Hello,

We sell and service CNC lathes, and too many of our customers still lift steel billets into the chuck by hand. We want a hand-guided arm on a floor column, worked by compressed air, that bears the weight while the operator steers. We expect to sell 60 a year. Our own fitters will look after them, with spares from ordinary stockists.

The billets are round, 170 to 220 mm across and 15 to 50 kg. They arrive lying or standing, so the arm must turn them through 90 degrees. It should handle lying billets from 0.4 to 1.3 m above the floor, out to 2.5 m from the column's centre and over 270 degrees around it. The chuck sits 0.8 m inside a door whose top is 0.4 m above the chuck's axis.

Lifting at 0.3 m/s should take no more than 80 N of push. Left alone, the arm must stay put against 50 N sideways at the billet. Neither a failed hose nor a lost supply may drop billet or arm. Handholds must bear a 500 N lean. Plan for 750,000 lifts among coolant and chips.

The site offers dry air at 0.6 MPa and no electricity. The machine goes onto four M20 floor anchors on a 400 mm square. Ducts hang 3.2 m above the floor. Apart from the arm itself, whatever turns on the column must stay within 0.5 m of its centre. The hall crane lifts 500 kg. The air system must follow ISO 4414.

We aim at a works cost of 12,000 euros. The maker is a general engineering firm that cuts, folds, machines, welds and paints, with suppliers for castings, forgings, mouldings, extrusions, printed parts, heat treatment, plating and standard components.

Regards

**Design reasoning**

**How long an arm, and what it weighs on the column**

1. *Lengths.* A link of 1,125 mm that swings from 44° below level to 22° above moves the tool by 1,125 × (sin 44° + sin 22°) = 1,203 mm. The grip then travels from 300 to 1,503 mm above the floor. An elbow offset of 185, a forearm of 870 and a tool reaching 1,050 mm put the grip 2,914 mm out at the lowest place and 3,230 mm out with the links level.

2. *Load cases.* With arm and billet at full stretch I estimate 5.1 kN m on the column. The lift has to balance about 2,370 N m with the links level; the billet's share is 50 × 9.81 × 1.125 = 552 N m. The forearm, tool and billet put roughly 2 kN m on the elbow. These estimates need confirming by weighing.

**Carrying a weight that changes**

3. *Air cylinder, not counterweight.* A counterweight at 0.45 m would need 2,370 / (9.81 × 0.45) = 537 kg. That alone exceeds the crane's limit, and it couldn't follow a change of load. A carriage on a tall mast would need long ground guides among chips. A rope balancer can't hold a tool that reaches a metre to one side.

4. *Cylinder behind the column.* A 160 mm cylinder with a 40 mm rod pulls down a tail 310 mm behind the pivot. Its rod side has 18,850 mm², so 0.45 MPa gives 8.48 kN. Its lever is 228 mm at the bottom, 309 mm level and 293 mm at the top, while the load's moment follows the cosine of the link angle. The balance pressure therefore stays between 0.40 and 0.41 MPa, and one regulator setting serves every height.

5. *Air for the stroke.* At 25°/s the piston takes about 2.5 l/s at balance pressure, some 12 l/s of free air. A reservoir that turns with the arm gives about a third of a full lift's air, the supply tube the rest. A 16 mm tube feeds the cylinder, because the hand works against the resistance of that line.

**Keeping the tool plumb**

6. *Two parallel links.* Pins 155 mm apart keep the elbow axis upright, so the swivels don't run downhill. A single link would need another means of levelling. The tipping moment of about 2.3 kN m at the links' ends gives 2.3 / 0.155 = 15 kN along each link when level and 21 kN at the lowest angle, so each pivot has two sealed double-row roller bearings on a 35 mm pin.

7. *Closed tube.* With the forearm out to one side, the links are twisted by about 2 kN m between them. A 70 × 70 × 5 mm tube takes 1 kN m at about 24 MPa; open channels would twist far more. The same tube makes the forearm, drop arm and beam, so the shop stocks one square section.

**Getting through the lathe door**

8. *Drop arm and beam.* A straight forearm would bring the elbow down to the door. Instead, a drop arm hangs from the forearm's tip and carries a beam about 1.13 m below it. The grip is 1,015 mm ahead of the drop tube's face. The highest hose over the beam is about 270 mm above its axis.

**Free under the hand, still when left**

9. *Swivels.* Slew, elbow and wrist turn on opposed tapered roller bearings, preloaded by locknuts. At the slew they stand 179 mm apart: 5.1 / 0.179 = 28 kN each, a fifth of the 140 kN or so that a 32016 bearing is rated for.

10. *Brakes.* One size of floating air caliper serves all three. At 0.6 MPa its 63 mm piston pushes 1,870 N. With friction of 0.35 it holds 230 N m on the 380 mm slew disc and 135 N m on the two 235 mm discs. A toggle would leave the arm loose whenever the operator forgot it. The brake lever on the panel is therefore sprung: one hand holds it to free the arm, the other steers, and the brakes come on when it is let go.

11. *End stops.* Steel fingers meet polyurethane buffers, which spare the bearings a metal blow. The ranges are 330° at the slew, 288° at the elbow and 300° at the wrist.

**Holding and turning a round billet**

12. *Grip.* Two padded vees seat any diameter from 170 to 220 mm. A guided 100 mm cylinder closes them with 2,140 N at 0.3 MPa. On faces at 30°, friction of 0.3 holds 2 × 2,140 / cos 30° × 0.3 = 1,480 N, three times a 50 kg billet's weight. Oil may cut the friction to 0.1, and so the hold to one billet's weight. Three times would then take 0.9 MPa, more than the site has, so the pads are hardened steel instead of smooth rubber, with teeth 1.5 mm high across the billet. Whether they reach 0.3 on oily billets is to be tested.

13. *Tilt.* The billet asks 50 × 9.81 × 0.305 = 150 N m, and the clamp about 70 more. A 100 mm cylinder on a 140 mm crank gives at least 410 N m at 0.6 MPa.

**If the air fails**

14. *Valves at the cylinders.* A burst valve sits in the lift cylinder's port and shuts at 3.5 l/s, about 34°/s. A blocking valve follows it. Tilt and clamp have pilot-operated checks in their ports.

15. *Opening by mistake.* The jaw moves only with both hands on controls. It won't open while the lift cylinder holds more than 0.33 MPa, which marks a billet of about 15 kg or more. A lockable valve at the base cuts off the supply and exhausts the reservoir; the cylinders stay under pressure until their bleed buttons are pressed, which lets the arm down.

**The column**

16. *Pipe.* A 168 × 7 mm pipe has a section modulus of 137 cm³, so 5.1 kN m gives 37 MPa. Hollow-edged gussets pass this to the base gradually. Pipe and slew housing stand in flange sockets with full groove welds, because a half turn under load reverses the stress.

**Making 60 a year**

- Cut plate and stock tube are welded into frames. Sixty sets don't repay casting patterns, and the cost aim rules out special tooling.
- S355 serves most of the arm's and clamp's loaded parts; the column and most of the rest are S235.
- Bearing seats are finished after welding. Paired cheeks, tail plates, elbow plates and cranks are bored in line then too.
- The shelf is bored and drilled while still flat.
- Spindles and pins are turned and ground from 42CrMo4, bought already heat treated.
- Brake discs are laser-cut, faced and zinc plated.
- Cabinet, door and panel are folded sheet; the reservoir is tube with spun ends.
- Jaw wedges are aluminium, sawn and milled. Their pads are 42CrMo4 with milled and hardened teeth, each held by two sunk screws clear of the billet.
- Cylinders, calipers, valves, bearings, seals and fittings are bought in standard sizes, except for the lift cylinder's stroke.

**Assembly and service**

1. Anchor and level the column.
2. Build the slew unit at the bench, set its preload and bolt it on.
3. Fit the head post, slew brake, fork and empty cabinet.
4. Pin both links, then the lift cylinder.
5. Add elbow, forearm and drop arm, with a disc and a brake at either swivel.
6. Fit handle, beam, tilt cylinder and clamp.
7. Mount the reservoir and the valve plate, glue the gasket onto the cabinet's rim and hang its door. Run most of the arm's tubes in corrugated conduit, with a loop at each joint.
8. Test for leaks; set the stops, then the empty and loaded balance.

Each swivel has a grease nipple. The link pivots are sealed, and their pins come out once the caps are off.

**Check against the brief**

- Billets of 170 to 220 mm and 50 kg: sizes met; the 50 kg is to be confirmed by weighing the arm, since it needs 0.41 MPa of 0.45. The hold is met by calculation for dry billets and is to be tested on oily ones.
- Turning through 90°: met for the turn itself; missed for its safety near the floor. Below a beam height of about 0.40 m the tilting jaws would strike the floor, a long billet sooner, and only the operator prevents that. The longest billet, 50 kg at 170 mm across, is 0.28 m long and needs about 0.45 m when held by its middle. The lower link must work a valve that cuts the tilt's air below a height set by that billet; the valve's place, what presses it and the allowance for a billet held off its middle have to be worked out.
- Heights of 0.4 to 1.3 m: met; 0.30 to 1.50 m. The jaw controls are dead in the lowest 20 mm. A lying billet must overhang its support or rest on blocks, since the jaws reach up to 53 mm below it.
- Reach 2.5 m: met; 2.91 m at the lowest place.
- 270° around the column: met; 330°.
- Door: met for the rigid parts where the chuck faces the door, since a lying billet points along the beam; 0.93 m deep, where the wrist's stop finger would meet the lathe's front, and about 0.27 m above the axis. With the wrist folded, the conduit's loop hangs up to 0.4 m ahead of the drop arm, about 0.85 m above the beam; on a tall lathe it may touch the front, which is to be tested. The target is missed where the spindle runs across the door, as on most lathes: does the buyer want, for those, a clamp that holds the billet across the beam and tilts about the beam's own axis?
- Lift at 0.3 m/s: met by calculation; 0.35 m/s at the lowest angle.
- Push of 80 N: to be tested; estimate 60 N.
- Holding 50 N: met by calculation once the operator lets go of the brake lever; 70 N at the elbow and 71 N at the slew with 0.6 MPa. Whether a hand can hold that lever through a shift is to be tested. The 53 N or so with 0.45 MPa is to be tested, since the calipers' return springs take some of it; if theirs is over about 65 N, the elbow needs a larger disc. All this holds for dry linings; with coolant on the discs it is to be tested, and under a friction of 0.35 × 50 / 70 = 0.25 they need covers.
- No drop on failure: to be tested on each hose. Billets under 15 kg lack the load interlock. One of 15 kg gives about 0.333 MPa at the lowest place, barely over the 0.33, so that setting has to be worked out again once the arm is weighed.
- 500 N lean: met by calculation for the grip tubes, about 49 of S235's 235 MPa at mid-span; their welds and threaded inserts are to be tested.
- 750,000 lifts: to be tested. The tips of the base gussets have the least fatigue margin: a half turn under load swings the pipe by 2 × 37 = 74 MPa, for which their weld ends have to be worked out first.
- Coolant and chips: to be tested. A bare gap round the cabinet door would let coolant in, so the door closes on a gasket glued onto the cabinet's rim, in a gap of 3 mm. A 50 mm hole below lets out the lift's exhaust, some 12 l/s, at about 6 m/s; whether spray gets up through it is to be tested.
- Air only, at 0.6 MPa: met.
- Anchors: met for the holes, four on 400 mm; the site must check its floor for up to 5.1 / 0.566 = 9 kN of pull on one.
- Ducts at 3.2 m: met; 2.78 m with the top buffer squeezed.
- 0.5 m around the column: met for the rigid parts, about 0.39 m. Missed for the main conduit's loop beside the arm: its centreline comes to about 0.49 m, its outside to 0.51 m. It must be drawn in closer to the column, and is then to be tested in motion.
- Crane limit of 500 kg: met by estimate, 370 to 420 kg; to be weighed.
- ISO 4414: not shown; the circuit has to be checked against each clause, then tested.
- Stockists' spares: met for bearings, seals and the tilt and clamp cylinders; open for calipers and valves until each has a catalogue number; missed for the lift cylinder, whose 370 mm stroke is made to order. A stock 400 mm must replace it. With a barrel 30 mm longer, its gland would meet the rod's nut, by about 7 mm with the top buffer squeezed; room for it has to be worked out.
- 12,000 euros: not costed; parts and hours must be priced before release. One square tube section, welded plate, one caliper size and catalogue cylinders serve it.

**Next**

1. Work out the tilt cut-off, the stock lift cylinder and the closer conduit loop; the model that follows has none of them.
2. Hold its release for these three, the pricing, the test of the grip on oily billets and the buyer's answer on the door.

design.py (build123d, millimetres) builds the pieces and their assembly, and ends with product, the parts list, where each made piece names the folder of its shop programs. Its other words: bodies: what moves as one, the first standing still; joins: how the copies of a body hold; joints: a tree, each at 0 in the pose drawn; flexible: thin and springy; stops: copies that meet at the end of a range; loops: pins that close a linkage; followers: pushed along until they touch; cables: drawn only; order: each copy with the way it comes from, and how far; show: about six seconds of the product at work; stands: false if it is held, hung or bolted down; mounted: what a wall, door or bench holds; set: formed after fitting; along: threaded on before the wire is fixed; carries: the load of its use; yearly: how many are made in a year; spec: the ratings, loads, sizes and flows of such a product; drives: what moves each axis; tools: tool points with their payload. Part 1 of 5:

FILE: design.py
"""Column-mounted pneumatic balancing manipulator, 50 kg, with a tilting clamp for round parts."""

import math
from functools import cache

from build123d import *


# ---- Stock and standards
T1, T2, T3, T6, T8, T10, T13, T16, T19, T25 = 0.76, 1.52, 3.04, 6.35, 7.94, 9.53, 12.7, 15.88, 19.05, 25.4  # sheet and plate gauges
TUBE, TUBE_WALL, TUBE_R = 70, 5, 10  # square tube of links, forearm, drop arm and beam
COPE_BEVEL = 4  # the coped ends of links and forearm are bevelled for a weld through the whole wall
PIPE_D = 168
G14, G38, G34 = 13.157, 16.662, 26.441  # ISO 228 port threads G1/4, G3/8 and G3/4
NIPPLE = {G14: 8, G38: 9, G34: 12}  # how far a fitting goes into its port
SIGNAL_D, WORK_D, SUPPLY_D, LIFT_D = 4, 8, 12, 16  # air tubes
MAIN_D, PANEL_CONDUIT_D, BRANCH_D, SPUR_D = 42.5, 28.5, 21.2, 15.8  # corrugated conduits NW 36, 23, 17 and 12, which are their bores
PITCH = {4: 0.7, 5: 0.8, 6: 1, 8: 1.25, 10: 1.5, 12: 1.75, 14: 2, 16: 2, G14: 1.337, G38: 1.337, G34: 1.814}
CORE = {4: 3.3, 5: 4.2, 6: 5, 8: 6.8, 10: 8.5, 12: 10.2, 16: 14, G38: 15}
CLEAR = {4: 4.5, 5: 5.5, 6: 6.6, 8: 9, 10: 11, 12: 13.5, 16: 17.5}
WELD_PLAY, PIN_PLAY, SLEEVE_PLAY, END_PLAY = 0.4, 0.03, 0.05, 0.5
PILOT_PLAY = 0.4  # a pilot enters a bore that has shrunk in welding
SIDE_PLAY = 0.5  # a side, wherever something turns in a welded fork
CUP_GRIP, CONE_PLAY = 0.04, 0.02  # the load turns with each spindle, so the cups are tight and both cones slide on by hand
BUSH_GRIP, BUSH_PLAY = 0.05, 0.04  # the play of a bush as pressed in
SHIELD_T, GREASE_THREAD, GREASE_TAP = 0.5, 6, 8  # a Nilos ring shuts the open end of each swivel, and a nipple DIN 71412 feeds the room between its bearings
LEAD_IN, BACK_CHAMFER = 1, 2
DOWEL_D, DOWEL_L = 10, 24  # ISO 8750 spring pins
RIVET_NUT_D, RIVET_NUT_L, RIVET_NUT_HEAD = 11, 18, 12.5  # M8, flush, for screws in a tube's wall

# ---- Pose
DROOP, FORE_HEADING, TOOL_HEADING = 44, -74.5, 162.5

# ---- Base and column
BASE, BASE_R, ANCHOR_SQUARE, ANCHOR_D, LEVEL_AT, BASE_VENT = 480, 20, 400, 24, (205, 130), 130
INLET_AT, INLET_W, INLET_H, INLET_SCREWS, INLET_KNOB, INLET_SOCKET = 200, 74, 28, (-30, 30), -9, 15  # the shut-off valve
GUSSET_W, GUSSET_H, GUSSET_TIP = 160, 280, 20
GUSSET_HOLLOW, GUSSET_NOSE = 200, (7, 40)  # the radius of its free edge, and the width and length of the nose in which that runs out on the pipe
COLUMN_WALL, COLUMN_TOP = 7, 805
FLANGE_D, FLANGE_T, FLANGE_BORE, FLANGE_PCD, FLANGE_BOLTS, FLANGE_CLOCK = 280, 18, PIPE_D - 2 * COLUMN_WALL, 236, 6, 20
FLANGE_SOCKET, FLANGE_BEVEL = (PIPE_D + WELD_PLAY, 12), 10  # in the back of each flange: the socket's bore and depth, and the weld groove at its mouth

# ---- Slew, A1
SLEW_BEARING = (80, 125, 29, 22)  # ISO 355 32016: bore, outside, width, cup width
SLEW_SEAL = (100, 125, 12)  # DIN 3760
SLEW_NUT = (80, 2, 110, 32)  # KMT 16: thread, pitch, outside, height
SLEW_FOOT, SLEW_TOP, SLEW_LOWER_SEAT = 800, 1036, 44
SLEW_BORE, SLEW_HEAD_D, SLEW_HEAD_T, SLEW_HEAD_PCD, SLEW_HEAD_BOLTS = 50, 146, 15, 122, 8
HUB_D, HUB_T, HUB_TOP, HUB_PCD, HUB_BOLTS, HUB_CLOCK = 284, 18, 1062, 250, 6, 30
SLEW_DISC_D, DISC_T, DISC_EDGE, RING_D, RING_PCD, RING_BOLTS, RING_CLOCK = 380, 9, 2.5, 220, 196, 4, 85

# ---- Swivel stops: a dowelled steel finger meets a polyurethane buffer on either side of a wedge-shaped lug, and no metal within its stroke
FINGER_W, FINGER_TIP, FINGER_R, FINGER_BAND, FINGER_WING_T, FINGER_HUB = 20, 120, 65, 22, 10, 14  # elbow and wrist
FINGER_DOWEL, FINGER_SCREW = 22.5, 67.5  # degrees to either side of the finger
FINGER_STEP, JAW_CLEAR = 73, 5  # from this radius on it is relieved; each finger clears the caliper's fixed jaw by its float and 3 more
BLADE_ROOT, BLADE_NECK, BLADE_HEAD, BLADE_LOW, BLADE_HIGH = 92, 138, (150, 202), 16, 42  # the slew's finger: low under the hub's nuts, then tall
BLADE_FOOT, BLADE_EAR, BLADE_DOWEL = (146, 18), 12, 30  # its foot's reach and half width, the ears for two of the disc's screws, the dowels' angle
# buffer: diameter and length; radius: of its centre; touch: degrees from lug to finger as they meet; lug: width and height; stud: the buffer's height on it
SLEW_STOP = dict(buffer=(40, 30), radius=182, touch=15, finger=T19, lug=(42, 48), stud=27)
WRIST_STOP = dict(buffer=(35, 35), radius=103, touch=30, finger=FINGER_W, lug=(32, 40), stud=22)
ELBOW_STOP = {**WRIST_STOP, "touch": 36}
ELBOW_SKEW = -4  # the elbow's stop acts sooner toward the cabinet, which the arm clears with the buffer fully squeezed
BUFFER_STUD = 8  # M8, and as long

# ---- Brake calipers
CALIPER_L, CALIPER_W, CALIPER_H, CALIPER_THROAT, CALIPER_BITE = 103, 72, 86, 44, 40
CALIPER_HOLES = [(x, y) for x in (71, 93) for y in (-25, 25)]
CALIPER_BORE, PISTON_AT, CALIPER_ANVIL, CALIPER_HEEL = 63, 34.5, 13, 62  # the fixed jaw's height over the disc, and where the mounting block begins
CALIPER_PORT_Z, PAD_GAP, PAD_AT, LINING, FIXED_LINING_T = 26, 0.5, 25, (26, 60, 6), 3
CALIPER_FLOAT, CALIPER_SCREW_Z = 2, 2.5  # its travel either way on the guide bushes, and where the screws bear on these

# ---- Head
SHELF_REAR, SHELF_W = 320, 160
RIB_TOP_R, RIB_HEEL, RIB_T = 35, 60, T10  # the hub bolts' heads stand 9 off the ribs, clear of their welds
HEAD_WALL, HEAD_JOINT = 5, 1670
HEAD_FLANGE_D, HEAD_FLANGE_T, HEAD_FLANGE_BORE, HEAD_PCD, HEAD_BOLTS, HEAD_CLOCK = 272, 15, 130, 234, 8, 22.5
CHEEK_W, CHEEK_OUT, CHEEK_TOP, CHEEK_CORNER = 180, 82, 2250, 20
ROOF_L, ROOF_DROP = 136, 5
EYE_HOLE = (60, 2210, 10)  # x, z, diameter

# ---- Lift, A2
PIVOT_Z, PIVOT_GAP, LINK, TAIL, RISE = 2055, 155, 1125, 310, 22  # at RISE the top buffer touches; squeezed, it lets the link on to 26 degrees
PIN_D, CAP_D, CAP_T = 35, 56, 8
PIVOT_BEARING, PIVOT_OUTER_W = (35, 62, 36), 35  # NNF 5007, 20 kN at most of 88; its outer ring is the narrower
ROLLER_TRACK = (46, 55, 4)  # its rollers as one band: inside, outside, from the faces
BOSS_D, BOSS_L, BOSS_BORE, SPACER_D = 80, 120, 56, 44
SPACER_COLLAR, PIVOT_BUSH_D, SLEEVE_PROUD = (55.4, 8), 50, 1
LINK_COPE = 27  # from a pivot to the sawn end of the tube
TAIL_FRONT, TAIL_HALF, TAIL_CORNER, TAIL_KNEE, TAIL_R = 275, 49, 30, 110, 40
LIFT_FOOT = (-247, 1125)  # x, z of the cylinder's lower pin
LIFT_BORE, LIFT_BARREL, LIFT_CAP, LIFT_CAP_T, LIFT_TONGUE, LIFT_TUBE_L, LIFT_ROD, LIFT_TIES, LIFT_TIE_D = 160, 170, 180, 50, 55, 450, 40, 140, 14
LIFT_STROKE, LIFT_OVERRUN, LIFT_PISTON_T = 370, 15, 40  # the lower buffer bears the arm's whole weight, 12 kN, before the piston lands
LIFT_FOOT_EYE = (35, 43, 35)  # ISO 15552 MP6, a spherical rear eye: bore, width of the ball, width of the lug
BURST_VALVE, BURST_BORE, BURST_TAP = (36, 50), 12, 22  # width and length of the hose-burst valve, its bore, and where its gauge port lies
LIFT_EYE, LIFT_NUT_T, LIFT_THREAD_L = (35, 43, 80, 125, 36, 2), 14, 72  # ISO 8139 rod end: bore, width, head, length, thread, pitch
STOP_PIVOT, STOP_PIN_D, STOP_ROD_L, STOP_ROD_START = (56, 2152), 16, 540, 38
STOP_EYE = (16, 21, 42, 64, 16, 2)  # ISO 12240-4
LUG_AT, LUG_HOLE_Z, LUG_W, LUG_H, LUG_HOLE, LUG_GUSSET = 376, 99, 40, 84, 20, (50, 40)
STOP_PAD_D, STOP_PAD_T, STOP_PAD_BORE, STOP_WASHER = 40, 20, 15.5, (17, 40, 6)  # the buffers grip the M16 rod; DIN 7349
STOP_BOSS_D = 23
SMALL_CAP_D, SMALL_CAP_T = 30, 6
BOTTOM_AT, BRIDGE_W, BOTTOM_NECK, BOTTOM_TIP = 100, 36, 13, 23  # the bottom valve, on a bridge between the cheeks: along the lower link, and its heights as pressed
PLUNGER_D, PLUNGER_TRAVEL, BOTTOM_PRESSED = 8, 12, 4  # the link presses it in so far as the lower buffer touches, and 11 with that squeezed

# ---- Elbow, A3, and wrist, A4
ELBOW_OFFSET, FOREARM, FORE_COPE = 185, 870, 33
ELBOW_TOP_R, ELBOW_LOBE_R, ELBOW_NOSE, ELBOW_CHIN, ELBOW_NOTCH = 41, 48, 220, 85, (80, -135, 20)
ELBOW_STEP, ELBOW_SILL = 76, 14  # from here on the plates' top edge lies under the stop finger
DECK_REAR, DECK_NOSE, DECK_NOSE_W, FLOOR_REAR, FLOOR_NOSE, FLOOR_Z = 136, 188, 84, 110, 72, 1203
DISC_Z, DISC_D, ELBOW_CLOCK = 1331, 235, 45
SWIVEL_D, SWIVEL_T, SWIVEL_PCD, SWIVEL_BOLTS, SWIVEL_PILOT, SWIVEL_SPIGOT = 150, 14, 126, 4, 50, 17
SPINDLE_FLANGE_T, HOUSING_GAP, COVER_T, THREAD_SPARE = 14, 2.5, 7, 2
# bearing (ISO 355 32012, 32009), seal (DIN 3760), locknut (KMT 12, KMT 9), housing's outside and length, the stop finger's angle on the spindle
ELBOW = dict(bearing=(60, 95, 23, 17.5), seal=(75, 95, 10), nut=(60, 2, 85, 26), outside=116, length=130, finger=ELBOW_CLOCK)
WRIST = dict(bearing=(45, 75, 20, 15.5), seal=(55, 75, 8), nut=(45, 1.5, 64, 20), outside=88, length=114, finger=0)
ELBOW_NECK, WRIST_GREASE = (104, 26), 255  # the housing's top, inside the stop finger; the nipple's angle from the forearm's heading
SHOULDER = 4  # height of the step behind a cup
ROOT_WALL, ROOT_BEVEL = 8, 7  # bevelled for a weld through the whole wall
ROOT_STRAP_W, ROOT_STRAP_KNEE, ROOT_STRAP_L = 44, 130, 290

# ---- Drop arm, handle and panel
DROP_FOOT, BEAM_Z = 245, 300
TOOL_FLANGE_D, TOOL_FLANGE_T, TOOL_DOWEL_R, TOOL_FLANGE_BORE = 158, 15, 62, 40
TOOL_BOLTS = [Pos(x, y) for x in (-52, 52) for y in (-41, 41)]  # their heads stand 8 off the drop tube, clear of its weld
FOOT_GUSSET, FOOT_GUSSET_Z = (62, 40), 305
GRIP_D, GRIP_WALL, GRIP_R = 28, 3, 50
HANDLE_TOP, HANDLE_LOW, HANDLE_OUT = 818, 295, 145
FOOT_W, FOOT_UP, FOOT_DOWN, FOOT_HOLES = 56, 38, 20, [(-15, 27), (15, 27)]
STUB_D, STUB_WALL, STUB_Z, STUB_IN = 16, 2, (718, 393), 5
PANEL_X, PANEL_W, PANEL_FACE, PANEL_TOP, PANEL_LOW, PANEL_SPACER = -88, 62, 30, 790, 325, 55
PANEL_SCREWS = [(x, z) for x in (-18, 18) for z in (757, 343)]
KNOB_Z, INDICATOR_Z, TOGGLE_Z, TOGGLE_PITCH, TOGGLES, BUTTON_Z, NECK_D, KNOB_NECK = 715, 644, 593, 42, 5, 383, 12, 26
LEGEND_W, LEGEND_H, LEGEND_T, LEGEND_DROP, KNOB_LEGEND_Z = 40, 17, 1.5, 20, 675
PANEL_GLAND_Z, HAND_VALVE, HAND_SOCKET = 400, (22, 30, 18), 4  # a hand valve's block, and how far its sockets stand out
TOGGLE_LEAN = 20
TOGGLE_PORTS = dict(inlet=(-5, 0), onward=(5, 0), a=(-7, 10), b=(7, 10))  # onward passes the supply on to the next valve
BUTTON_PORTS = dict(inlet=(0, 8), a=(0, -8))
INDICATOR_PORTS, TRIM_PORTS = dict(inlet=(6, 8), onward=(-5, -8)), dict(inlet=(14, 14), a=(-14, 14))

# ---- Beam and tilt, A5
TILT_X, BEAM_NOSE, CRANK, CRANK_ANGLE, TILT_RANGE = 745, 28, 140, 135, 90
TILT_PIN_D, TILT_CAP_D, TILT_BOSS_D, TILT_BOSS_L = 25, 42, 44, 74
BUSH_D, BUSH_L, BUSH_FLANGE, CLEVIS_BUSH_D, CLEVIS_BUSH_L = 32, 25, (39, 3.5), 23, 25  # ISO 2795 and ISO 3547
CRANK_SCREW = (6, 20)  # a set screw in each crank makes the pin turn in the bushes
CRANK_IN, CRANK_HUB_R, CRANK_EYE_R, CRANK_PIN_D = 41, 35, 25, 20
TILT_FACE, TILT_FLANGE_D, TILT_PCD, TILT_BOLTS = 52, 175, 144, 4  # the screws' heads stand 9 off the cranks, clear of their welds
TILT_FOOT = (230, 413)  # x, z of the cylinder's rear pin
CYL_POST_X, CYL_POST_W, CYL_POST_TOP, POST_GUSSET, TONGUE_R = 172, 36, 452, (38, 68), 26
TILT_BORE, TILT_BODY, TILT_BODY_L, TILT_ROD, TILT_SCREWS = 100, 120, 283, 30, 94
TILT_GROOVES, TILT_TOP_GROOVES = (-2, 8, 34), (-18, 18)
CLEVIS_L, CLEVIS_T, CLEVIS_W, CLEVIS_GAP, CLEVIS_R, TILT_PORTS = 55, 13, 62, 27, 30, (75, 318)
CLEVIS_WAIST, CLEVIS_HOLLOW = 50, 40  # its plate is drawn in between the four screws
TILT_EYE, TILT_EYE_IN, TILT_STROKE, TILT_OVERRUN = (20, 25, 50, 78, 20, 1.5), 28, 200, 1  # ISO 12240-4, male, and how far it is screwed into the rod
RAIL_X, RAIL_OUT, RAIL_FOOT, RAIL_SCREWS = (115, 622), 138, (80, 44), 28
BOX_X, BOX_Z, BOX_W, BOX_H, BOX_L, BOX_WALL, BOX_R = 503, 305, 70, 50, 81, 2, 4
BOX_SCREWS, BOX_BUTTON, BOX_LEGEND, BOX_GLAND, BOX_GLAND_D = [(-24, -15), (24, -15)], 37, 62, 44, 25

# ---- Clamp
CLAMP_H, BACK_Y, BACK_NOTCH, STIFFENER = 276, (-115, 230), (192, 78), (12, 92)
FRONT_Y, JAW_Y, JAW_TIP, JAW_CHIN = (10, 280), 176, 1135, 85
JAW_STROKE, JAW_OPEN = 100, 45  # the jaw opens so far from where it stands; shut, its slide still leaves 25 for a finger
GUIDE_T, GUIDE_H, GUIDE_Y, GUIDE_BORE, GUIDE_ROD, GUIDE_ROD_Z, GUIDE_ROD_END = 112, 256, (0, 220), 100, 32, 98, 260
GUIDE_PLATE = (92, 25, 240)
GUIDE_SCREWS = [(y, s * z) for y, z in ((158, 69), (28, 99)) for s in (-1, 1)]  # the heads stand 9 off the fixed jaw, clear of its weld
GUIDE_PORTS = [(-30, 114), (-42, 90)]
JAW_SCREWS = [(x, z) for x in (-30, 30) for z in (-62, 62)]
WEDGE_X, WEDGE_L, WEDGE_Z, WEDGE_W, WEDGE_LOW, WEDGE_ANGLE = 1050, 170, 20, 50, 22, 30  # for parts of 170 to 220
WEDGE_SCREWS, WEDGE_SCREW_AT, PAD_W, PAD_T = (-45, 45), 32, 54, 6
PAD_SCREWS, PAD_SCREW_AT, PAD_HEAD, PAD_TEETH, TOOTH_H = (-30, 30), -17, 4, 32, 1.5  # M5, beside the part's line of contact, with their heads under the teeth
WEDGE_LEAD, LEAD_ANGLE = 26, 30  # a ramp at each end of wedge and pad leads the part in
PART_VALVE_X, PART_PLUNGER, PART_HOLE = 1000, 39, (229, 120, 14)  # a gripped part presses the flap and its plunger in by 5.4 to 9.3
PART_PORTS, PART_BUNDLE = dict(inlet=(0, -10), pressed=(0, 10), free=(0, 0)), 10
FLAP_X, FLAP_W, FLAP_FOOT, FLAP_L, FLAP_ANGLE, FLAP_BEND, FLAP_SCREWS = 1132, 24, 24, 145, 25, 3.2, [(9, -6), (9, 6)]
GRIP_SENSOR_AT = (-22, 18)  # on top of the cylinder, at its rod end
STALL_SENSOR_AT, SENSOR_NECK, SENSOR_L, SENSOR_PORTS = (205, 55), (18, 14), 44, dict(inlet=(5, 0), a=(-5, 0))
HOSE_JOINTS = [((815, 100, 556), (-0.25, 1, -0.15)), ((736, 100, 475), (-0.5, 1, -0.45))]  # place and heading of the coupler in each of the clamp's hoses
COUPLER_D, COUPLER_L = 28, 30

# ---- Reservoir
TANK_D, TANK_WALL, TANK_Y, TANK_Z, TANK_PORTS = 170, 3, -206, (1198, 1524), (1412, 1310)
END_FLAT, END_CONE, END_KNUCKLE, END_SKIRT = 22, 12, 24, 6
SOCKET_D, SOCKET_L, SOCKET_IN = 24, 22, 5
TANK_TAP = (-135, 1270)  # angle from the two ports, and height, of the socket that the supply monitor reads
TANK_LUG_Z, TANK_LUG_W, TANK_LUG_REACH, TANK_LUG_HOLES = (1240, 1480), 60, 32, (-16, 16)

# ---- Cabinet
CAB_W, CAB_H, CAB_D, DOOR_D, DOOR_GAP, CAB_Y, CAB_Z = 430, 485, 175, 24, 3, 108, 1369
GASKET, CAB_VENT = (1.5, 5), (0, 130, 50)  # thickness and depth of the gasket's legs; the hole below: across, from the back, diameter
CAB_BOLTS = [(x, z) for x in (-162, 162) for z in (-191, 191)]
STRAP_L, STRAP_W, SADDLE_W = 364, 40, 110
# across, top or bottom, from the back, and what passes: main conduit, lift tube, feed, lock signal, the load sensor's two, the bottom valve's two, slew brake, reservoir pressure
CAB_HOLES = [(-150, 1, 110, MAIN_D), (180, 1, 140, LIFT_D), (134, -1, 115, SUPPLY_D), *((x, 1, 90, SIGNAL_D) for x in (140, 110, 80)), *((x, 1, 70, SIGNAL_D) for x in (50, 20)),
             (180, -1, 60, SIGNAL_D), (100, -1, 85, SIGNAL_D)]
GROMMET_WALL = 3
HINGE_Z, HINGE_L, HINGE_LEAF, HINGE_T, HINGE_OUT, HINGE_HOLES = (-160, 160), 45, 20, 2, 4.2, [(12, -14), (12, 14)]
LOCK_X, LOCK_D, LOCK_L, CAM_L, KEEPER = 168, 19, 32, 38, (22, 40)
PLATE_W, PLATE_H, STANDOFFS, STANDOFF_L = 370, 350, [(x, y) for x in (-170, 170) for y in (-160, 160)], 12
VALVE_FOOT, VALVE_EAR, SOCKET_RISE = 4, 7, 14
# Each valve's place on the valve plate, its block, and its push-in sockets: x, y, tube
RELIEF = dict(at=(110, -135), block=(36, 32, 40), ports=dict(inlet=(24, -7, SUPPLY_D), outlet=(-24, -7, SUPPLY_D)))
FILTER = dict(at=(-125, -40), block=(54, 46, 56), ports=dict(inlet=(-33, -14, SUPPLY_D), outlet=(33, -14, SUPPLY_D)))
MANIFOLD = dict(at=(70, -70), block=(160, 24, 24),
                ports=dict(inlet=(-68, 0, SUPPLY_D), clamp=(-47, 0, WORK_D), tilt=(-29, 0, WORK_D), empty=(-13, 0, SIGNAL_D), lift=(10, 0, SUPPLY_D),
                           brake=(30, 0, SIGNAL_D), sensor=(44, 0, SIGNAL_D), monitor=(58, 0, SIGNAL_D), grip=(72, 0, SIGNAL_D)))
MONITOR = dict(at=(30, -135), block=(40, 24, 30), ports=dict(inlet=(0, 0, SIGNAL_D), outlet=(-13, 0, SIGNAL_D), pilot=(13, 0, SIGNAL_D)))
RUN_GATE = dict(at=(-45, -44), block=(42, 20, 20), ports=dict(outlet=(-14, 0, SIGNAL_D), run=(0, 0, SIGNAL_D), close=(14, 0, SIGNAL_D)))
CLAMP_REGULATOR = dict(at=(-45, -135), block=(40, 40, 40), ports=dict(inlet=(26, -13, WORK_D), outlet=(-26, -13, WORK_D)))
LOWERING = dict(at=(140, -20), block=(44, 30, 40), ports=dict(inlet=(28, -9, LIFT_D), outlet=(-28, -9, LIFT_D), pilot=(0, 6, SIGNAL_D)))
BRAKE_VALVE = dict(at=(30, 162), block=(60, 22, 30), ports=dict(pilot=(-22, 0, SIGNAL_D), arm=(-7, 0, SIGNAL_D), inlet=(7, 0, SIGNAL_D), slew=(22, 0, SIGNAL_D)))
EMPTY, LIMIT = (dict(at=(x, 0), block=(50, 50, 50), ports=dict(inlet=(-19, -19, SIGNAL_D), outlet=(19, -19, SIGNAL_D))) for x in (-40, 45))
SHUTTLE_PORTS = dict(onward=(-21, 0, SIGNAL_D), loaded=(-7, 0, SIGNAL_D), other=(7, 0, SIGNAL_D), outlet=(21, 0, SIGNAL_D))  # onward passes the loaded signal on
SHUTTLES = SHUTTLE, GRIP_SHUTTLE, LOWERING_SHUTTLE = [dict(at=at, block=(56, 20, 20), ports=SHUTTLE_PORTS) for at in ((15, 125), (-75, 160), (135, 28))]
AMPLIFIER = dict(at=(128, 95), block=(60, 56, 66), ports=dict(inlet=(-36, -19, SUPPLY_D), outlet=(36, -19, LIFT_D), pilot=(0, 10, SIGNAL_D)))
TILT_VALVE, CLAMP_VALVE = (dict(at=at, block=(90, 26, 40), ports=dict(to_a=(-38, 0, SIGNAL_D), a=(-18, 0, WORK_D), inlet=(0, 0, WORK_D), b=(18, 0, WORK_D), to_b=(38, 0, SIGNAL_D)))
                           for at in ((-100, 120), (-122, 65)))
VALVES = [RELIEF, FILTER, MANIFOLD, MONITOR, EMPTY, LIMIT, *SHUTTLES, RUN_GATE, AMPLIFIER, LOWERING, BRAKE_VALVE, TILT_VALVE, CLAMP_REGULATOR, CLAMP_VALVE]

# ---- Conduit
HOLDER_RISE, MAIN_HOLDER_W, BRANCH_HOLDER_W = 8, 16, 8
AIR_TUBE, PUSH_IN, CHECK_DROP, CHECK_D, CHECK_L = (8, SUPPLY_D), 16, 47, 19, 75  # the supply tube: bore and outside, its depth in a fitting; the valve that hangs on it
LINK_HOLDERS, BEAM_HOLDERS = (830, 990), (210, 362)
FORE_HOLDERS, DROP_HOLDERS, DROP_HOLDER_X, FAR_HOLDERS = (470, 540), (800, 520), -16, (300, 460)


# ---- Worked-out sizes
def cos(degrees):
    return math.cos(math.radians(degrees))


def sin(degrees):
    return math.sin(math.radians(degrees))


def tan(degrees):
    return math.tan(math.radians(degrees))


def lug_from_pivot(rise):
    """The stop rod's length to the middle of its lug, and its lean to the link, when the link has risen so far above the level."""
    x, z = STOP_PIVOT[0], STOP_PIVOT[1] - PIVOT_Z
    along, across = LUG_AT - x * cos(rise) - z * sin(rise), LUG_HOLE_Z + x * sin(rise) - z * cos(rise)
    return math.hypot(along, across), abs(math.degrees(math.atan2(across, along)))


CHEEK_IN, TAIL_OUT, RIB_OUT, HALF = CHEEK_OUT - T13, TUBE / 2 + T13, TUBE / 2 + RIB_T, TUBE / 2
CHEEK_FOOT, SHELF_TOP = HEAD_JOINT + HEAD_FLANGE_T, HUB_TOP + T13
RIB_FRONT = math.sqrt((PIPE_D / 2) ** 2 - HALF**2)
SLEW_DISC_MID, DISC_MID = HUB_TOP - T25 - CALIPER_H / 2, DISC_Z + DISC_T / 2
FORE_Z = DISC_MID + CALIPER_H / 2 + T16 + HALF
DECK_TOP, SLEW_DISC_TOP = DISC_MID - CALIPER_H / 2 - T13, SLEW_DISC_MID + DISC_T / 2
BLADE_CLOCK = RING_CLOCK + 180 / RING_BOLTS
FINGER_RELIEF, BLADE_RISE = CALIPER_ANVIL + JAW_CLEAR - SPINDLE_FLANGE_T, CALIPER_ANVIL + JAW_CLEAR - T13
PIVOT_SEAT = (PIVOT_BEARING[2] + PIVOT_OUTER_W) / 2
(TOP_REACH, TOP_LEAN), (LOW_REACH, LOW_LEAN) = lug_from_pivot(RISE), lug_from_pivot(-DROOP)
STOP_NEAR, STOP_FAR = TOP_REACH - T19 / 2 / cos(TOP_LEAN), LOW_REACH + T19 / 2 / cos(LOW_LEAN) + STOP_PAD_D / 2 * tan(LOW_LEAN)  # the faces of the buffers, from the rod's pivot
HOUSING_START = SPINDLE_FLANGE_T + HOUSING_GAP
ROOT_FOOT = DISC_Z + DISC_T + SWIVEL_T
ROOT_L = DISC_Z + DISC_T + HOUSING_START + WRIST["length"] - ROOT_FOOT
DROP_TOP = DISC_Z - SWIVEL_T
BEAM_X = HALF + 2 * TOOL_FLANGE_T
BACK_X = TILT_X + TILT_FACE + T13
GUIDE_X = BACK_X + T13 + GUIDE_T / 2
FRONT_X = GUIDE_X + GUIDE_T / 2
MOVING_Y = BACK_Y[0] + T10
PANEL_D, PANEL_Z = PANEL_SPACER + T2, (PANEL_TOP + PANEL_LOW) / 2
TOGGLES_Z = [TOGGLE_Z - k * TOGGLE_PITCH for k in range(TOGGLES)]
TAIL_PIN = (-TAIL * cos(DROOP), PIVOT_Z + TAIL * sin(DROOP))
CRANK_EYE = (CRANK * cos(CRANK_ANGLE), CRANK * sin(CRANK_ANGLE))
CRANK_PIN = (TILT_X + CRANK_EYE[0], BEAM_Z + CRANK_EYE[1])
LUG_EYE = (LUG_AT * cos(DROOP) + LUG_HOLE_Z * sin(DROOP), PIVOT_Z - LUG_AT * sin(DROOP) + LUG_HOLE_Z * cos(DROOP))
LIFT_SPAN, TILT_SPAN = math.dist(LIFT_FOOT, TAIL_PIN), math.dist(TILT_FOOT, CRANK_PIN)
LIFT_FRONT = LIFT_TONGUE + LIFT_CAP_T + LIFT_TUBE_L
TANK_GAP = -TANK_Y - TANK_D / 2 - PIPE_D / 2
END_RISE = ((TANK_D / 2 - TANK_WALL - END_KNUCKLE + END_KNUCKLE * sin(END_CONE) - END_FLAT) * sin(END_CONE) / cos(END_CONE) + END_KNUCKLE * cos(END_CONE))

# ---- Frames
UP, DOWN = (Align.CENTER, Align.CENTER, Align.MIN), (Align.CENTER, Align.CENTER, Align.MAX)
SIDE, FRONT, FLIP = Rot(90, 0, 0), Plane.YZ.location, Rot(180, 0, 0)


def aimed(start, end):
    """A frame at start (x, z) whose z axis points at end."""
    return Pos(start[0], 0, start[1]) * Rot(0, math.degrees(math.atan2(end[0] - start[0], end[1] - start[1])), 0)


def facing(origin, x, z):
    return Plane(origin, x_dir=x, z_dir=z).location


def sides(inner, thickness):
    """Two upright plates, near and far, with their inner faces at y = -inner and inner."""
    return [Pos(0, -inner, 0) * SIDE, Pos(0, inner + thickness, 0) * SIDE]


def ends(half):
    """Near and far, z pointing outward at y = -half and half."""
    return [Pos(0, -half, 0) * SIDE, Pos(0, half, 0) * Rot(-90, 0, 0)]


def circle_of(pcd, count, clock=0):
    return [Rot(0, 0, clock + 360 * k / count) * Pos(pcd / 2, 0, 0) for k in range(count)]


def up(z):
    return Pos(0, 0, z)


def either_side(radius, angle):
    return [Rot(0, 0, side * angle) * Pos(radius, 0, 0) for side in (1, -1)]


def buffer_seats(stop):
    """The two faces of a lug, about the swivel's axis; each buffer meets the finger's flank squarely."""
    back = stop["finger"] / 2 + stop["buffer"][1]
    return [Rot(0, 0, side * stop["touch"]) * facing((stop["radius"], -side * back, stop["stud"]), (1, 0, 0), (0, side, 0)) for side in (1, -1)]


WORLD = Pos(0, 0, 0)
UPPER, LOWER = up(PIVOT_Z) * Rot(0, DROOP, 0), up(PIVOT_Z - PIVOT_GAP) * Rot(0, DROOP, 0)
KNEE = Pos(LINK * cos(DROOP), 0, PIVOT_Z - LINK * sin(DROOP))
PIVOTS = [up(PIVOT_Z), up(PIVOT_Z - PIVOT_GAP), KNEE, KNEE * up(-PIVOT_GAP)]
ELBOW_AXIS = Pos(LINK * cos(DROOP) + ELBOW_OFFSET, 0, 0)
FORE = ELBOW_AXIS * Rot(0, 0, FORE_HEADING)
TOOL = FORE * Pos(FOREARM, 0, 0) * Rot(0, 0, TOOL_HEADING - FORE_HEADING)
ELBOW_SPINDLE, WRIST_SPINDLE = FORE * Rot(0, 0, ELBOW_CLOCK) * up(DISC_Z) * FLIP, TOOL * up(DISC_Z + DISC_T)
DISCS = [FORE * Rot(0, 0, ELBOW_CLOCK) * up(DISC_Z), TOOL * up(DISC_Z)]
WRIST_AXIS = FORE * Pos(FOREARM, 0, 0)
HOUSINGS = [Rot(0, 0, BLADE_CLOCK) * up(SLEW_FOOT), ELBOW_AXIS * up(DISC_Z - HOUSING_START) * FLIP, WRIST_AXIS * Rot(0, 0, WRIST_GREASE) * up(DISC_Z + DISC_T + HOUSING_START)]
BLADE = Rot(0, 0, BLADE_CLOCK) * up(SLEW_DISC_TOP)
BLADE_DOWELS, FINGER_DOWELS, FINGER_SCREWS = either_side(RING_PCD / 2, BLADE_DOWEL), either_side(FINGER_R, FINGER_DOWEL), either_side(FINGER_R, FINGER_SCREW)
FINGERS = [at * Rot(0, 0, joint["finger"]) * up(SPINDLE_FLANGE_T) for at, joint in ((ELBOW_SPINDLE, ELBOW), (WRIST_SPINDLE, WRIST))]
LUGS = [Rot(0, 0, 180) * up(HUB_TOP) * FLIP, ELBOW_AXIS * Rot(0, 0, 180 + ELBOW_SKEW) * up(DECK_TOP), WRIST_AXIS * Rot(0, 0, 180) * up(FORE_Z - HALF) * FLIP]
BUFFERS = [at * seat for at, stop in zip(LUGS, (SLEW_STOP, ELBOW_STOP, WRIST_STOP)) for seat in buffer_seats(stop)]
CALIPERS = [Rot(0, 0, 180) * Pos(SLEW_DISC_D / 2 - CALIPER_BITE, 0, SLEW_DISC_MID) * FLIP, ELBOW_AXIS * Pos(DISC_D / 2 - CALIPER_BITE, 0, DISC_MID),
            WRIST_AXIS * Rot(0, 0, 180) * Pos(DISC_D / 2 - CALIPER_BITE, 0, DISC_MID) * FLIP]
LIFT, STOP_ROD, TILT = aimed(LIFT_FOOT, TAIL_PIN), aimed(STOP_PIVOT, LUG_EYE), TOOL * aimed(TILT_FOOT, CRANK_PIN)
CYLINDER_PINS = [Pos(LIFT_FOOT[0], 0, LIFT_FOOT[1]), Pos(TAIL_PIN[0], 0, TAIL_PIN[1])]
BEAM, TILT_AXIS = TOOL * up(BEAM_Z), TOOL * Pos(TILT_X, 0, BEAM_Z)
CRANK_AXIS, CLEVIS_AXIS, STOP_AXIS = TOOL * Pos(CRANK_PIN[0], 0, CRANK_PIN[1]), TOOL * Pos(TILT_FOOT[0], 0, TILT_FOOT[1]), Pos(STOP_PIVOT[0], 0, STOP_PIVOT[1])
GUIDE = BEAM * Pos(GUIDE_X, 0, 0)
WEDGES = [BEAM * facing((WEDGE_X, y, 0), (way * side, 0, 0), (0, way, 0)) for y, way in ((JAW_Y, -1), (MOVING_Y, 1)) for side in (1, -1)]
VEE_FACE, FLAP = Pos(0, WEDGE_Z, WEDGE_LOW) * Rot(WEDGE_ANGLE, 0, 0), BEAM * facing((FLAP_X, JAW_Y, 0), (-1, 0, 0), (0, -1, 0))
WEDGE_RAMPS = [VEE_FACE * Pos(side * (WEDGE_L / 2 - WEDGE_LEAD), 0, 0) * Rot(0, side * LEAD_ANGLE, 0) for side in (1, -1)]
PAD_SEAT, PAD_HOLES = VEE_FACE * Pos(0, WEDGE_W / cos(WEDGE_ANGLE) / 2, 0), [Pos(x, PAD_SCREW_AT) for x in PAD_SCREWS]
COUPLERS = [TOOL * Plane(point, z_dir=heading).location for point, heading in HOSE_JOINTS]
PANEL = TOOL * facing((PANEL_X, PANEL_FACE, PANEL_Z), (1, 0, 0), (0, -1, 0))
BUTTON_BOX = TOOL * facing((BOX_X, HALF, BOX_Z), (-1, 0, 0), (0, 1, 0))
HANDLE_FEET = [TOOL * facing((-HALF, 0, z), (0, way, 0), (-1, 0, 0)) for z, way in ((HANDLE_TOP, -1), (HANDLE_LOW, 1))]
RAIL_FEET = [BEAM * facing((x, HALF, 0), (1, 0, 0), (0, 1, 0)) for x in RAIL_X]
TANK = Pos(0, TANK_Y, 0)
SHELL_PORTS = [Rot(0, 0, angle) * Pos(0, -TANK_D / 2, z - TANK_Z[0]) * SIDE for angle, z in (*((0, z) for z in TANK_PORTS), TANK_TAP)]
SOCKETS = [*(TANK * up(TANK_Z[0]) * at * up(-SOCKET_IN) for at in SHELL_PORTS), TANK * up(TANK_Z[0] - END_SKIRT - END_RISE + SOCKET_IN - T3) * FLIP]
TAP_PORT = SOCKETS[2] * up(SOCKET_L) * Rot(0, 0, -90)
BOTTOM_VALVE = LOWER * Pos(BOTTOM_AT, 0, -HALF - BOTTOM_TIP)
CABINET = facing((0, CAB_Y, CAB_Z), (-1, 0, 0), (0, 1, 0))
DOOR = CABINET * up(CAB_D + DOOR_GAP + DOOR_D) * FLIP
HINGES = [CABINET * facing((-CAB_W / 2, y, CAB_D + DOOR_GAP / 2), (0, 0, -1), (-1, 0, 0)) for y in HINGE_Z]
VALVE_PLATE = CABINET * up(STANDOFF_L + T6)
CAB_OPENINGS = [CABINET * facing((x, side * CAB_H / 2, z), (1, 0, 0), (0, side, 0)) for x, side, z, _ in CAB_HOLES]
MAIN_HOLDERS = [*(LOWER * facing((x, 0, -HALF), (1, 0, 0), (0, 0, -1)) for x in LINK_HOLDERS), *(FORE * facing((x, 0, FORE_Z - HALF), (1, 0, 0), (0, 0, -1)) for x in FORE_HOLDERS),
                *(TOOL * facing((DROP_HOLDER_X, -HALF, z), (0, 0, -1), (0, -1, 0)) for z in DROP_HOLDERS), *(BEAM * facing((x, -HALF, 0), (1, 0, 0), (0, -1, 0)) for x in FAR_HOLDERS)]
BRANCH_HOLDERS = [BEAM * facing((x, HALF, 0), (1, 0, 0), (0, 1, 0)) for x in BEAM_HOLDERS]
GLANDS = [PANEL * Pos(0, PANEL_GLAND_Z - PANEL_Z, PANEL_D + T2), BUTTON_BOX * facing((BOX_W / 2, 0, BOX_GLAND), (0, 1, 0), (1, 0, 0))]
LIFT_PORT = LIFT * facing((0, LIFT_CAP / 2, LIFT_FRONT + LIFT_CAP_T / 2), (0, 0, 1), (0, 1, 0))
GAUGE_PORT = facing((BURST_VALVE[0] / 2, 0, BURST_TAP), (0, 1, 0), (1, 0, 0))
SPARE_PORTS = [Pos(*GRIP_SENSOR_AT, GUIDE_H / 2), facing((GUIDE_T / 2, *STALL_SENSOR_AT), (0, 1, 0), (1, 0, 0))]  # of the clamp's closing and opening sides
LOAD_SENSOR, GRIP_SENSOR, STALL_SENSOR = LIFT_PORT * GAUGE_PORT, *(GUIDE * at for at in SPARE_PORTS)
PORTS = [*(at * up(SOCKET_L) * Rot(0, 0, turn) for at, turn in zip(SOCKETS, (-130, -100))), LIFT_PORT * up(BURST_VALVE[1]),
         *(at * facing((CALIPER_L, 0, CALIPER_PORT_Z), way, (1, 0, 0)) for at, way in zip(CALIPERS, ((0, 1, 0), (0, -1, -1), (0, -1, 0)))),
         *(TILT * facing((0, -TILT_BODY / 2, z), (0, 0, 1), (0, -1, 0)) for z in TILT_PORTS),
         *(GUIDE * facing((x, GUIDE_Y[1], z), way, (0, 1, 0)) for (x, z), way in zip(GUIDE_PORTS, ((-1, 0, 1), (-1, 0, -0.1))))]
INLET = Pos(INLET_AT, 0, T16) * Rot(0, 0, 90)
PART_VALVE, PART_GROMMET = BEAM * Pos(PART_VALVE_X, JAW_Y + T10, 0) * SIDE, BEAM * Pos(FRONT_X + T10, *PART_HOLE[:2]) * FRONT
FOOT_NUTS = [*(at * Pos(x, y, 0) for at in HANDLE_FEET for x, y in FOOT_HOLES), *(at * Pos(side * RAIL_SCREWS, 0, 0) for at in RAIL_FEET for side in (-1, 1))]


def on_panel(z, x=0, depth=0):
    """A frame on the panel's face, z pointing at the operator."""
    return PANEL * Pos(x, z - PANEL_Z, depth) * FLIP


def on_plate(valve):
    return VALVE_PLATE * Pos(*valve["at"])


BOX_TOP = BUTTON_BOX * facing((0, BOX_H / 2, 0), (1, 0, 0), (0, 1, 0))
NECKS = [*(on_panel(z) for z in (*TOGGLES_Z, INDICATOR_Z, BUTTON_Z)), BOX_TOP * Pos(0, -BOX_BUTTON, 0), PART_VALVE * up(T10), BOTTOM_VALVE * up(T6)]
LOAD_TOGGLE, GRIP_LEVER, TILT_LEVER, BRAKE_LEVER, LOCK_TOGGLE, INDICATOR = (at * up(-T2) for at in NECKS[:TOGGLES + 1])
TRIM, STOP_BUTTON, BEAM_BUTTON = on_panel(KNOB_Z, depth=T2), on_panel(BUTTON_Z, depth=T2) * Rot(0, 0, -90), NECKS[TOGGLES + 2] * up(-BOX_WALL)


# ---- Features
def rounds(*steps, mode=Mode.ADD):
    """Coaxial cylinders along z: (diameter, from, to)."""
    for d, z0, z1 in steps:
        with Locations((0, 0, z0)):
            Cylinder(d / 2, z1 - z0, align=UP, mode=mode)


def bores(*steps):
    rounds(*steps, mode=Mode.SUBTRACT)


def holes(d, places):
    with Locations(*places):
        Hole(d / 2)


def wall_holes(d, depth, places):
    """Holes that go in along -z of each place."""
    with Locations(*places):
        bores((d, -depth, 0))


def blind_taps(d, depth, places):
    with Locations(*places):
        bores((d, -depth, 0), (CORE[d], -depth - 3 * PITCH[d], 0))


def countersinks(d, head, depth, places):
    with Locations(*places):
        CounterSinkHole(d / 2, head / 2, depth, counter_sink_angle=90)


def ports(thread, places):
    wall_holes(thread, NIPPLE[thread] + 2, places)


def rims(part, *circles):
    """The circular edges about the z axis with these (diameter, z)."""
    found = part.edges().filter_by(GeomType.CIRCLE)
    return [e for e in found if any(abs(2 * e.radius - d) < 1e-3 and (e.arc_center - Vector(0, 0, z)).length < 1e-3 for d, z in circles)]


def belt(*wheels):
    """An outline stretched counter-clockwise round (x, y, radius): 0 is a sharp corner, a negative radius a hollow one."""
    runs = []
    for (x0, y0, r0), (x1, y1, r1) in zip(wheels, wheels[1:] + wheels[:1]):
        a = math.atan2(y1 - y0, x1 - x0) + math.asin((r0 - r1) / math.hypot(x1 - x0, y1 - y0))
        runs.append(((x0 + r0 * math.sin(a), y0 - r0 * math.cos(a)), (x1 + r1 * math.sin(a), y1 - r1 * math.cos(a)), (math.cos(a), math.sin(a))))
    with BuildSketch() as s:
        with BuildLine():
            for (start, end, way), (onward, _, _) in zip(runs, runs[1:] + runs[:1]):
                Line(start, end)
                if math.dist(end, onward) > 1e-6:
                    TangentArc(end, onward, tangent=way)
        make_face()
    return s.sketch


def panel(x0, x1, y0, y1, r=2):
    return belt((x0 + r, y0 + r, r), (x1 - r, y0 + r, r), (x1 - r, y1 - r, r), (x0 + r, y1 - r, r))


def square_tube(x0, x1):
    with BuildSketch(Plane.YZ.offset(x0)) as s:
        RectangleRounded(TUBE, TUBE, TUBE_R)
        RectangleRounded(TUBE - 2 * TUBE_WALL, TUBE - 2 * TUBE_WALL, TUBE_R - TUBE_WALL, mode=Mode.SUBTRACT)
    extrude(s.sketch, x1 - x0)


def copes(d, span):
    """A square tube is notched for a round at either end of the span, and both notched walls are bevelled."""
    countersinks(d, d + 2 * COPE_BEVEL, HALF, [Pos(x, 0) * side * up(HALF) for x in (0, span) for side in (WORLD, FLIP)])


def pipe(d, wall, length):
    with BuildPart() as p:
        rounds((d, 0, length))
        Hole(d / 2 - wall)
    return p.part


def sleeve(d, bore, length, edge=0.5):
    with BuildPart() as p:
        rounds((d, 0, length))
        Hole(bore / 2)
        chamfer(rims(p, (d, 0), (d, length), (bore, 0), (bore, length)), edge)
    return p.part


def flange(d, thickness, bore, *patterns, back=BACK_CHAMFER, socket=None):
    """A faced flange; its joint face is the top."""
    with BuildPart() as p:
        rounds((d, 0, thickness))
        Hole(bore / 2)
        if socket:
            bores((socket[0], 0, socket[1]))
        chamfer(rims(p, (d, thickness), (bore, thickness)), LEAD_IN)
        chamfer(rims(p, (socket[0] if socket else bore, 0)), back)
        for size, places in patterns:
            holes(size, places)
    return p.part


def pin(d, span, thread, clamps=True):
    """A ground pin, tapped at both ends. Shorter than its span, it lets the caps clamp it fast in its fork; longer, it takes the caps itself."""
    half = span / 2 + (-END_PLAY if clamps else SIDE_PLAY)
    with BuildPart() as p:
        rounds((d - PIN_PLAY, -half, half))
        chamfer(p.edges().filter_by(GeomType.CIRCLE), LEAD_IN)
        blind_taps(thread, 2 * thread + 2, [up(half), up(-half) * FLIP])
    return p.part


def cap(d, thickness, screw_size):
    with BuildPart() as p:
        rounds((d, 0, thickness))
        chamfer(rims(p, (d, thickness)), LEAD_IN)
        with Locations(up(thickness)):
            CounterSinkHole(CLEAR[screw_size] / 2, 1.12 * screw_size, counter_sink_angle=90)  # ISO 10642
    return p.part


def tray(width, length, height):
    """A folded box of T2 sheet, inner bend radius one thickness, open toward +z; its corners are welded."""
    t, r = T2, 2 * T2
    for plane, across, along in ((Plane.XZ, width, length), (Plane.YZ, length, width)):
        with BuildSketch(plane) as channel:
            with Locations((0, height)):
                RectangleRounded(across, 2 * height, r)
                RectangleRounded(across - 2 * t, 2 * height - 2 * t, r - t, mode=Mode.SUBTRACT)
                Rectangle(across, height, align=(Align.CENTER, Align.MIN), mode=Mode.SUBTRACT)
        extrude(channel.sketch, along / 2 - r, both=True)
        with BuildSketch(plane) as walls:
            with Locations(*((side * (across - t) / 2, 2 * r) for side in (-1, 1))):
                Rectangle(t, height - 2 * r, align=(Align.CENTER, Align.MIN))
        extrude(walls.sketch, along / 2 - t - 0.1, both=True)


def hoop(reach, span):
    """A tube bent to a U: out along x, across along y, and back."""
    with BuildLine() as path:
        FilletPolyline((0, 0), (reach, 0), (reach, span), (0, span), radius=GRIP_R)
    with BuildSketch(Plane.YZ) as section:
        Circle(GRIP_D / 2)
        Circle(GRIP_D / 2 - GRIP_WALL, mode=Mode.SUBTRACT)
    sweep(section.sketch, path.line)


# ---- Base and column
def make_base_plate():
    with BuildPart() as p:
        extrude(panel(-BASE / 2, BASE / 2, -BASE / 2, BASE / 2, BASE_R), T16)
        Hole(BASE_VENT / 2)
        holes(ANCHOR_D, GridLocations(ANCHOR_SQUARE, ANCHOR_SQUARE, 2, 2).locations)  # for the site's M20 floor anchors
        holes(16, [Rot(0, 0, 90 * k) * Pos(*LEVEL_AT) for k in range(4)])
        holes(6, [(INLET_AT, y) for y in INLET_SCREWS])
    return p.part


def make_base_gusset():  # its edge is hollowed, so that it hands its load to the pipe's wall little by little; the weld runs on round its nose, toe ground
    nose_w, nose_l = GUSSET_NOSE
    with BuildPart() as p:
        extrude(belt((12, 0, 0), (GUSSET_W, 0, 0), (GUSSET_W, GUSSET_TIP, 0), (nose_w + GUSSET_HOLLOW, GUSSET_H - nose_l, -GUSSET_HOLLOW),
                     (nose_w, GUSSET_H, 0), (0, GUSSET_H, 0), (0, 12, 0)), T6)
    return p.part


def make_column_pipe():
    return pipe(PIPE_D, COLUMN_WALL, COLUMN_TOP - FLANGE_T + FLANGE_SOCKET[1] - T16)


def make_column_flange():
    return flange(FLANGE_D, FLANGE_T, FLANGE_BORE, (CLEAR[16], circle_of(FLANGE_PCD, FLANGE_BOLTS)), back=FLANGE_BEVEL, socket=FLANGE_SOCKET)


# ---- Slew
SLEW_UPPER_SEAT = SLEW_BEARING[2] + SLEW_SEAL[2] + 1


def grease_point(outside, length):
    return facing((outside / 2, 0, length / 2), (0, 1, 0), (1, 0, 0))


def grease_hole(outside, length):
    for d, depth in ((GREASE_THREAD, GREASE_TAP), (CORE[GREASE_THREAD], outside / 2)):
        wall_holes(d, depth, [grease_point(outside, length)])


GREASE_POINTS = [grease_point(PIPE_D, SLEW_TOP - SLEW_FOOT), *(grease_point(joint["outside"], joint["length"]) for joint in (ELBOW, WRIST))]


def make_slew_housing():  # it stands in the socket of its own flange, and its spigot is the pilot in the column's
    length, seat, spigot = SLEW_TOP - SLEW_FOOT, SLEW_BEARING[1] - CUP_GRIP, COLUMN_TOP + FLANGE_T - FLANGE_SOCKET[1] - SLEW_FOOT
    with BuildPart() as p:
        rounds((FLANGE_BORE - PILOT_PLAY, 0, spigot), (PIPE_D, spigot, length))
        bores((SLEW_BEARING[1] - 2 * SHOULDER, 0, length), (seat, 0, SLEW_LOWER_SEAT), (seat, length - SLEW_UPPER_SEAT, length))
        chamfer(rims(p, (FLANGE_BORE - PILOT_PLAY, 0), (PIPE_D, length), (seat, 0), (seat, length)), LEAD_IN)
        grease_hole(PIPE_D, length)
    return p.part


def ring_holes():
    holes(CLEAR[8], circle_of(RING_PCD, RING_BOLTS, RING_CLOCK))
    holes(DOWEL_D, [Rot(0, 0, BLADE_CLOCK) * at for at in BLADE_DOWELS])


def make_disc_ring():
    with BuildPart() as p:
        rounds((RING_D, 0, T10))
        Hole((PIPE_D + WELD_PLAY) / 2)
        ring_holes()
    return p.part

def make_slew_disc():
    with BuildPart() as p:
        rounds((SLEW_DISC_D, 0, DISC_T))
        fillet(p.edges().filter_by(GeomType.CIRCLE), DISC_EDGE)
        Hole((PIPE_D + WELD_PLAY) / 2)
        ring_holes()
    return p.part


SLEW_LAND = HUB_TOP - SLEW_TOP + SLEW_SEAL[2] + 1
SLEW_CONE_AT = HUB_TOP - SLEW_FOOT - SLEW_LOWER_SEAT + SLEW_BEARING[2]
SLEW_NUT_AT = SLEW_CONE_AT + SHIELD_T
SLEW_END = SLEW_NUT_AT + SLEW_NUT[3] + THREAD_SPARE


def journals(bearing, seal, start, shoulder, nut_at, tip):
    """A spindle's seal land, the seat of its two cones, and the thread."""
    bore, thread = bearing[0], nut_at - THREAD_SPARE
    return [(seal[0] - PIN_PLAY, start, shoulder), (bore - CONE_PLAY, shoulder, thread), (bore, thread, tip)]


SLEW_JOURNALS = journals(SLEW_BEARING, SLEW_SEAL, 0, SLEW_LAND, SLEW_NUT_AT, SLEW_END)


def make_slew_spindle():
    with BuildPart() as p:
        rounds((SLEW_HEAD_D - PILOT_PLAY, -SLEW_HEAD_T, 0), *SLEW_JOURNALS)
        Hole(SLEW_BORE / 2)
        chamfer(rims(p, (SLEW_HEAD_D - PILOT_PLAY, -SLEW_HEAD_T), (SLEW_SEAL[0] - PIN_PLAY, SLEW_LAND)), LEAD_IN)
        chamfer(rims(p, (SLEW_BEARING[0], SLEW_END)), 1.5)
        holes(CLEAR[12], circle_of(SLEW_HEAD_PCD, SLEW_HEAD_BOLTS))
    return p.part


def make_hub_plate():
    return flange(HUB_D, HUB_T, SLEW_SEAL[0], (CLEAR[12], circle_of(HUB_PCD, HUB_BOLTS, HUB_CLOCK)), (12, circle_of(SLEW_HEAD_PCD, SLEW_HEAD_BOLTS)))


# ---- Swivel stops
def make_finger_foot():
    (reach, half), ears = BLADE_FOOT, either_side(RING_PCD / 2, 180 / RING_BOLTS)
    (x, y, _), r = ears[0].position, BLADE_EAR
    with BuildPart() as p:
        extrude(belt((x, -y, r), (reach - 4, 4 - half, 4), (reach - 4, half - 4, 4), (x, y, r), (0, 0, -PIPE_D / 2 - 1.5)), T13)
        holes(CLEAR[8], ears)
        holes(DOWEL_D, BLADE_DOWELS)
    return p.part


def make_slew_finger():  # its head passes over the caliper's fixed jaw
    (near, far), root = BLADE_HEAD, BLADE_FOOT[0]
    with BuildPart() as p:
        extrude(belt((BLADE_ROOT, 0, 0), (root, 0, 0), (root, BLADE_RISE, 0), (far - 3, BLADE_RISE + 3, 3), (far - 3, BLADE_HIGH - 3, 3), (near, BLADE_HIGH, 0),
                     (BLADE_NECK, BLADE_LOW, 0), (BLADE_ROOT, BLADE_LOW, 0)), T19)
    return p.part
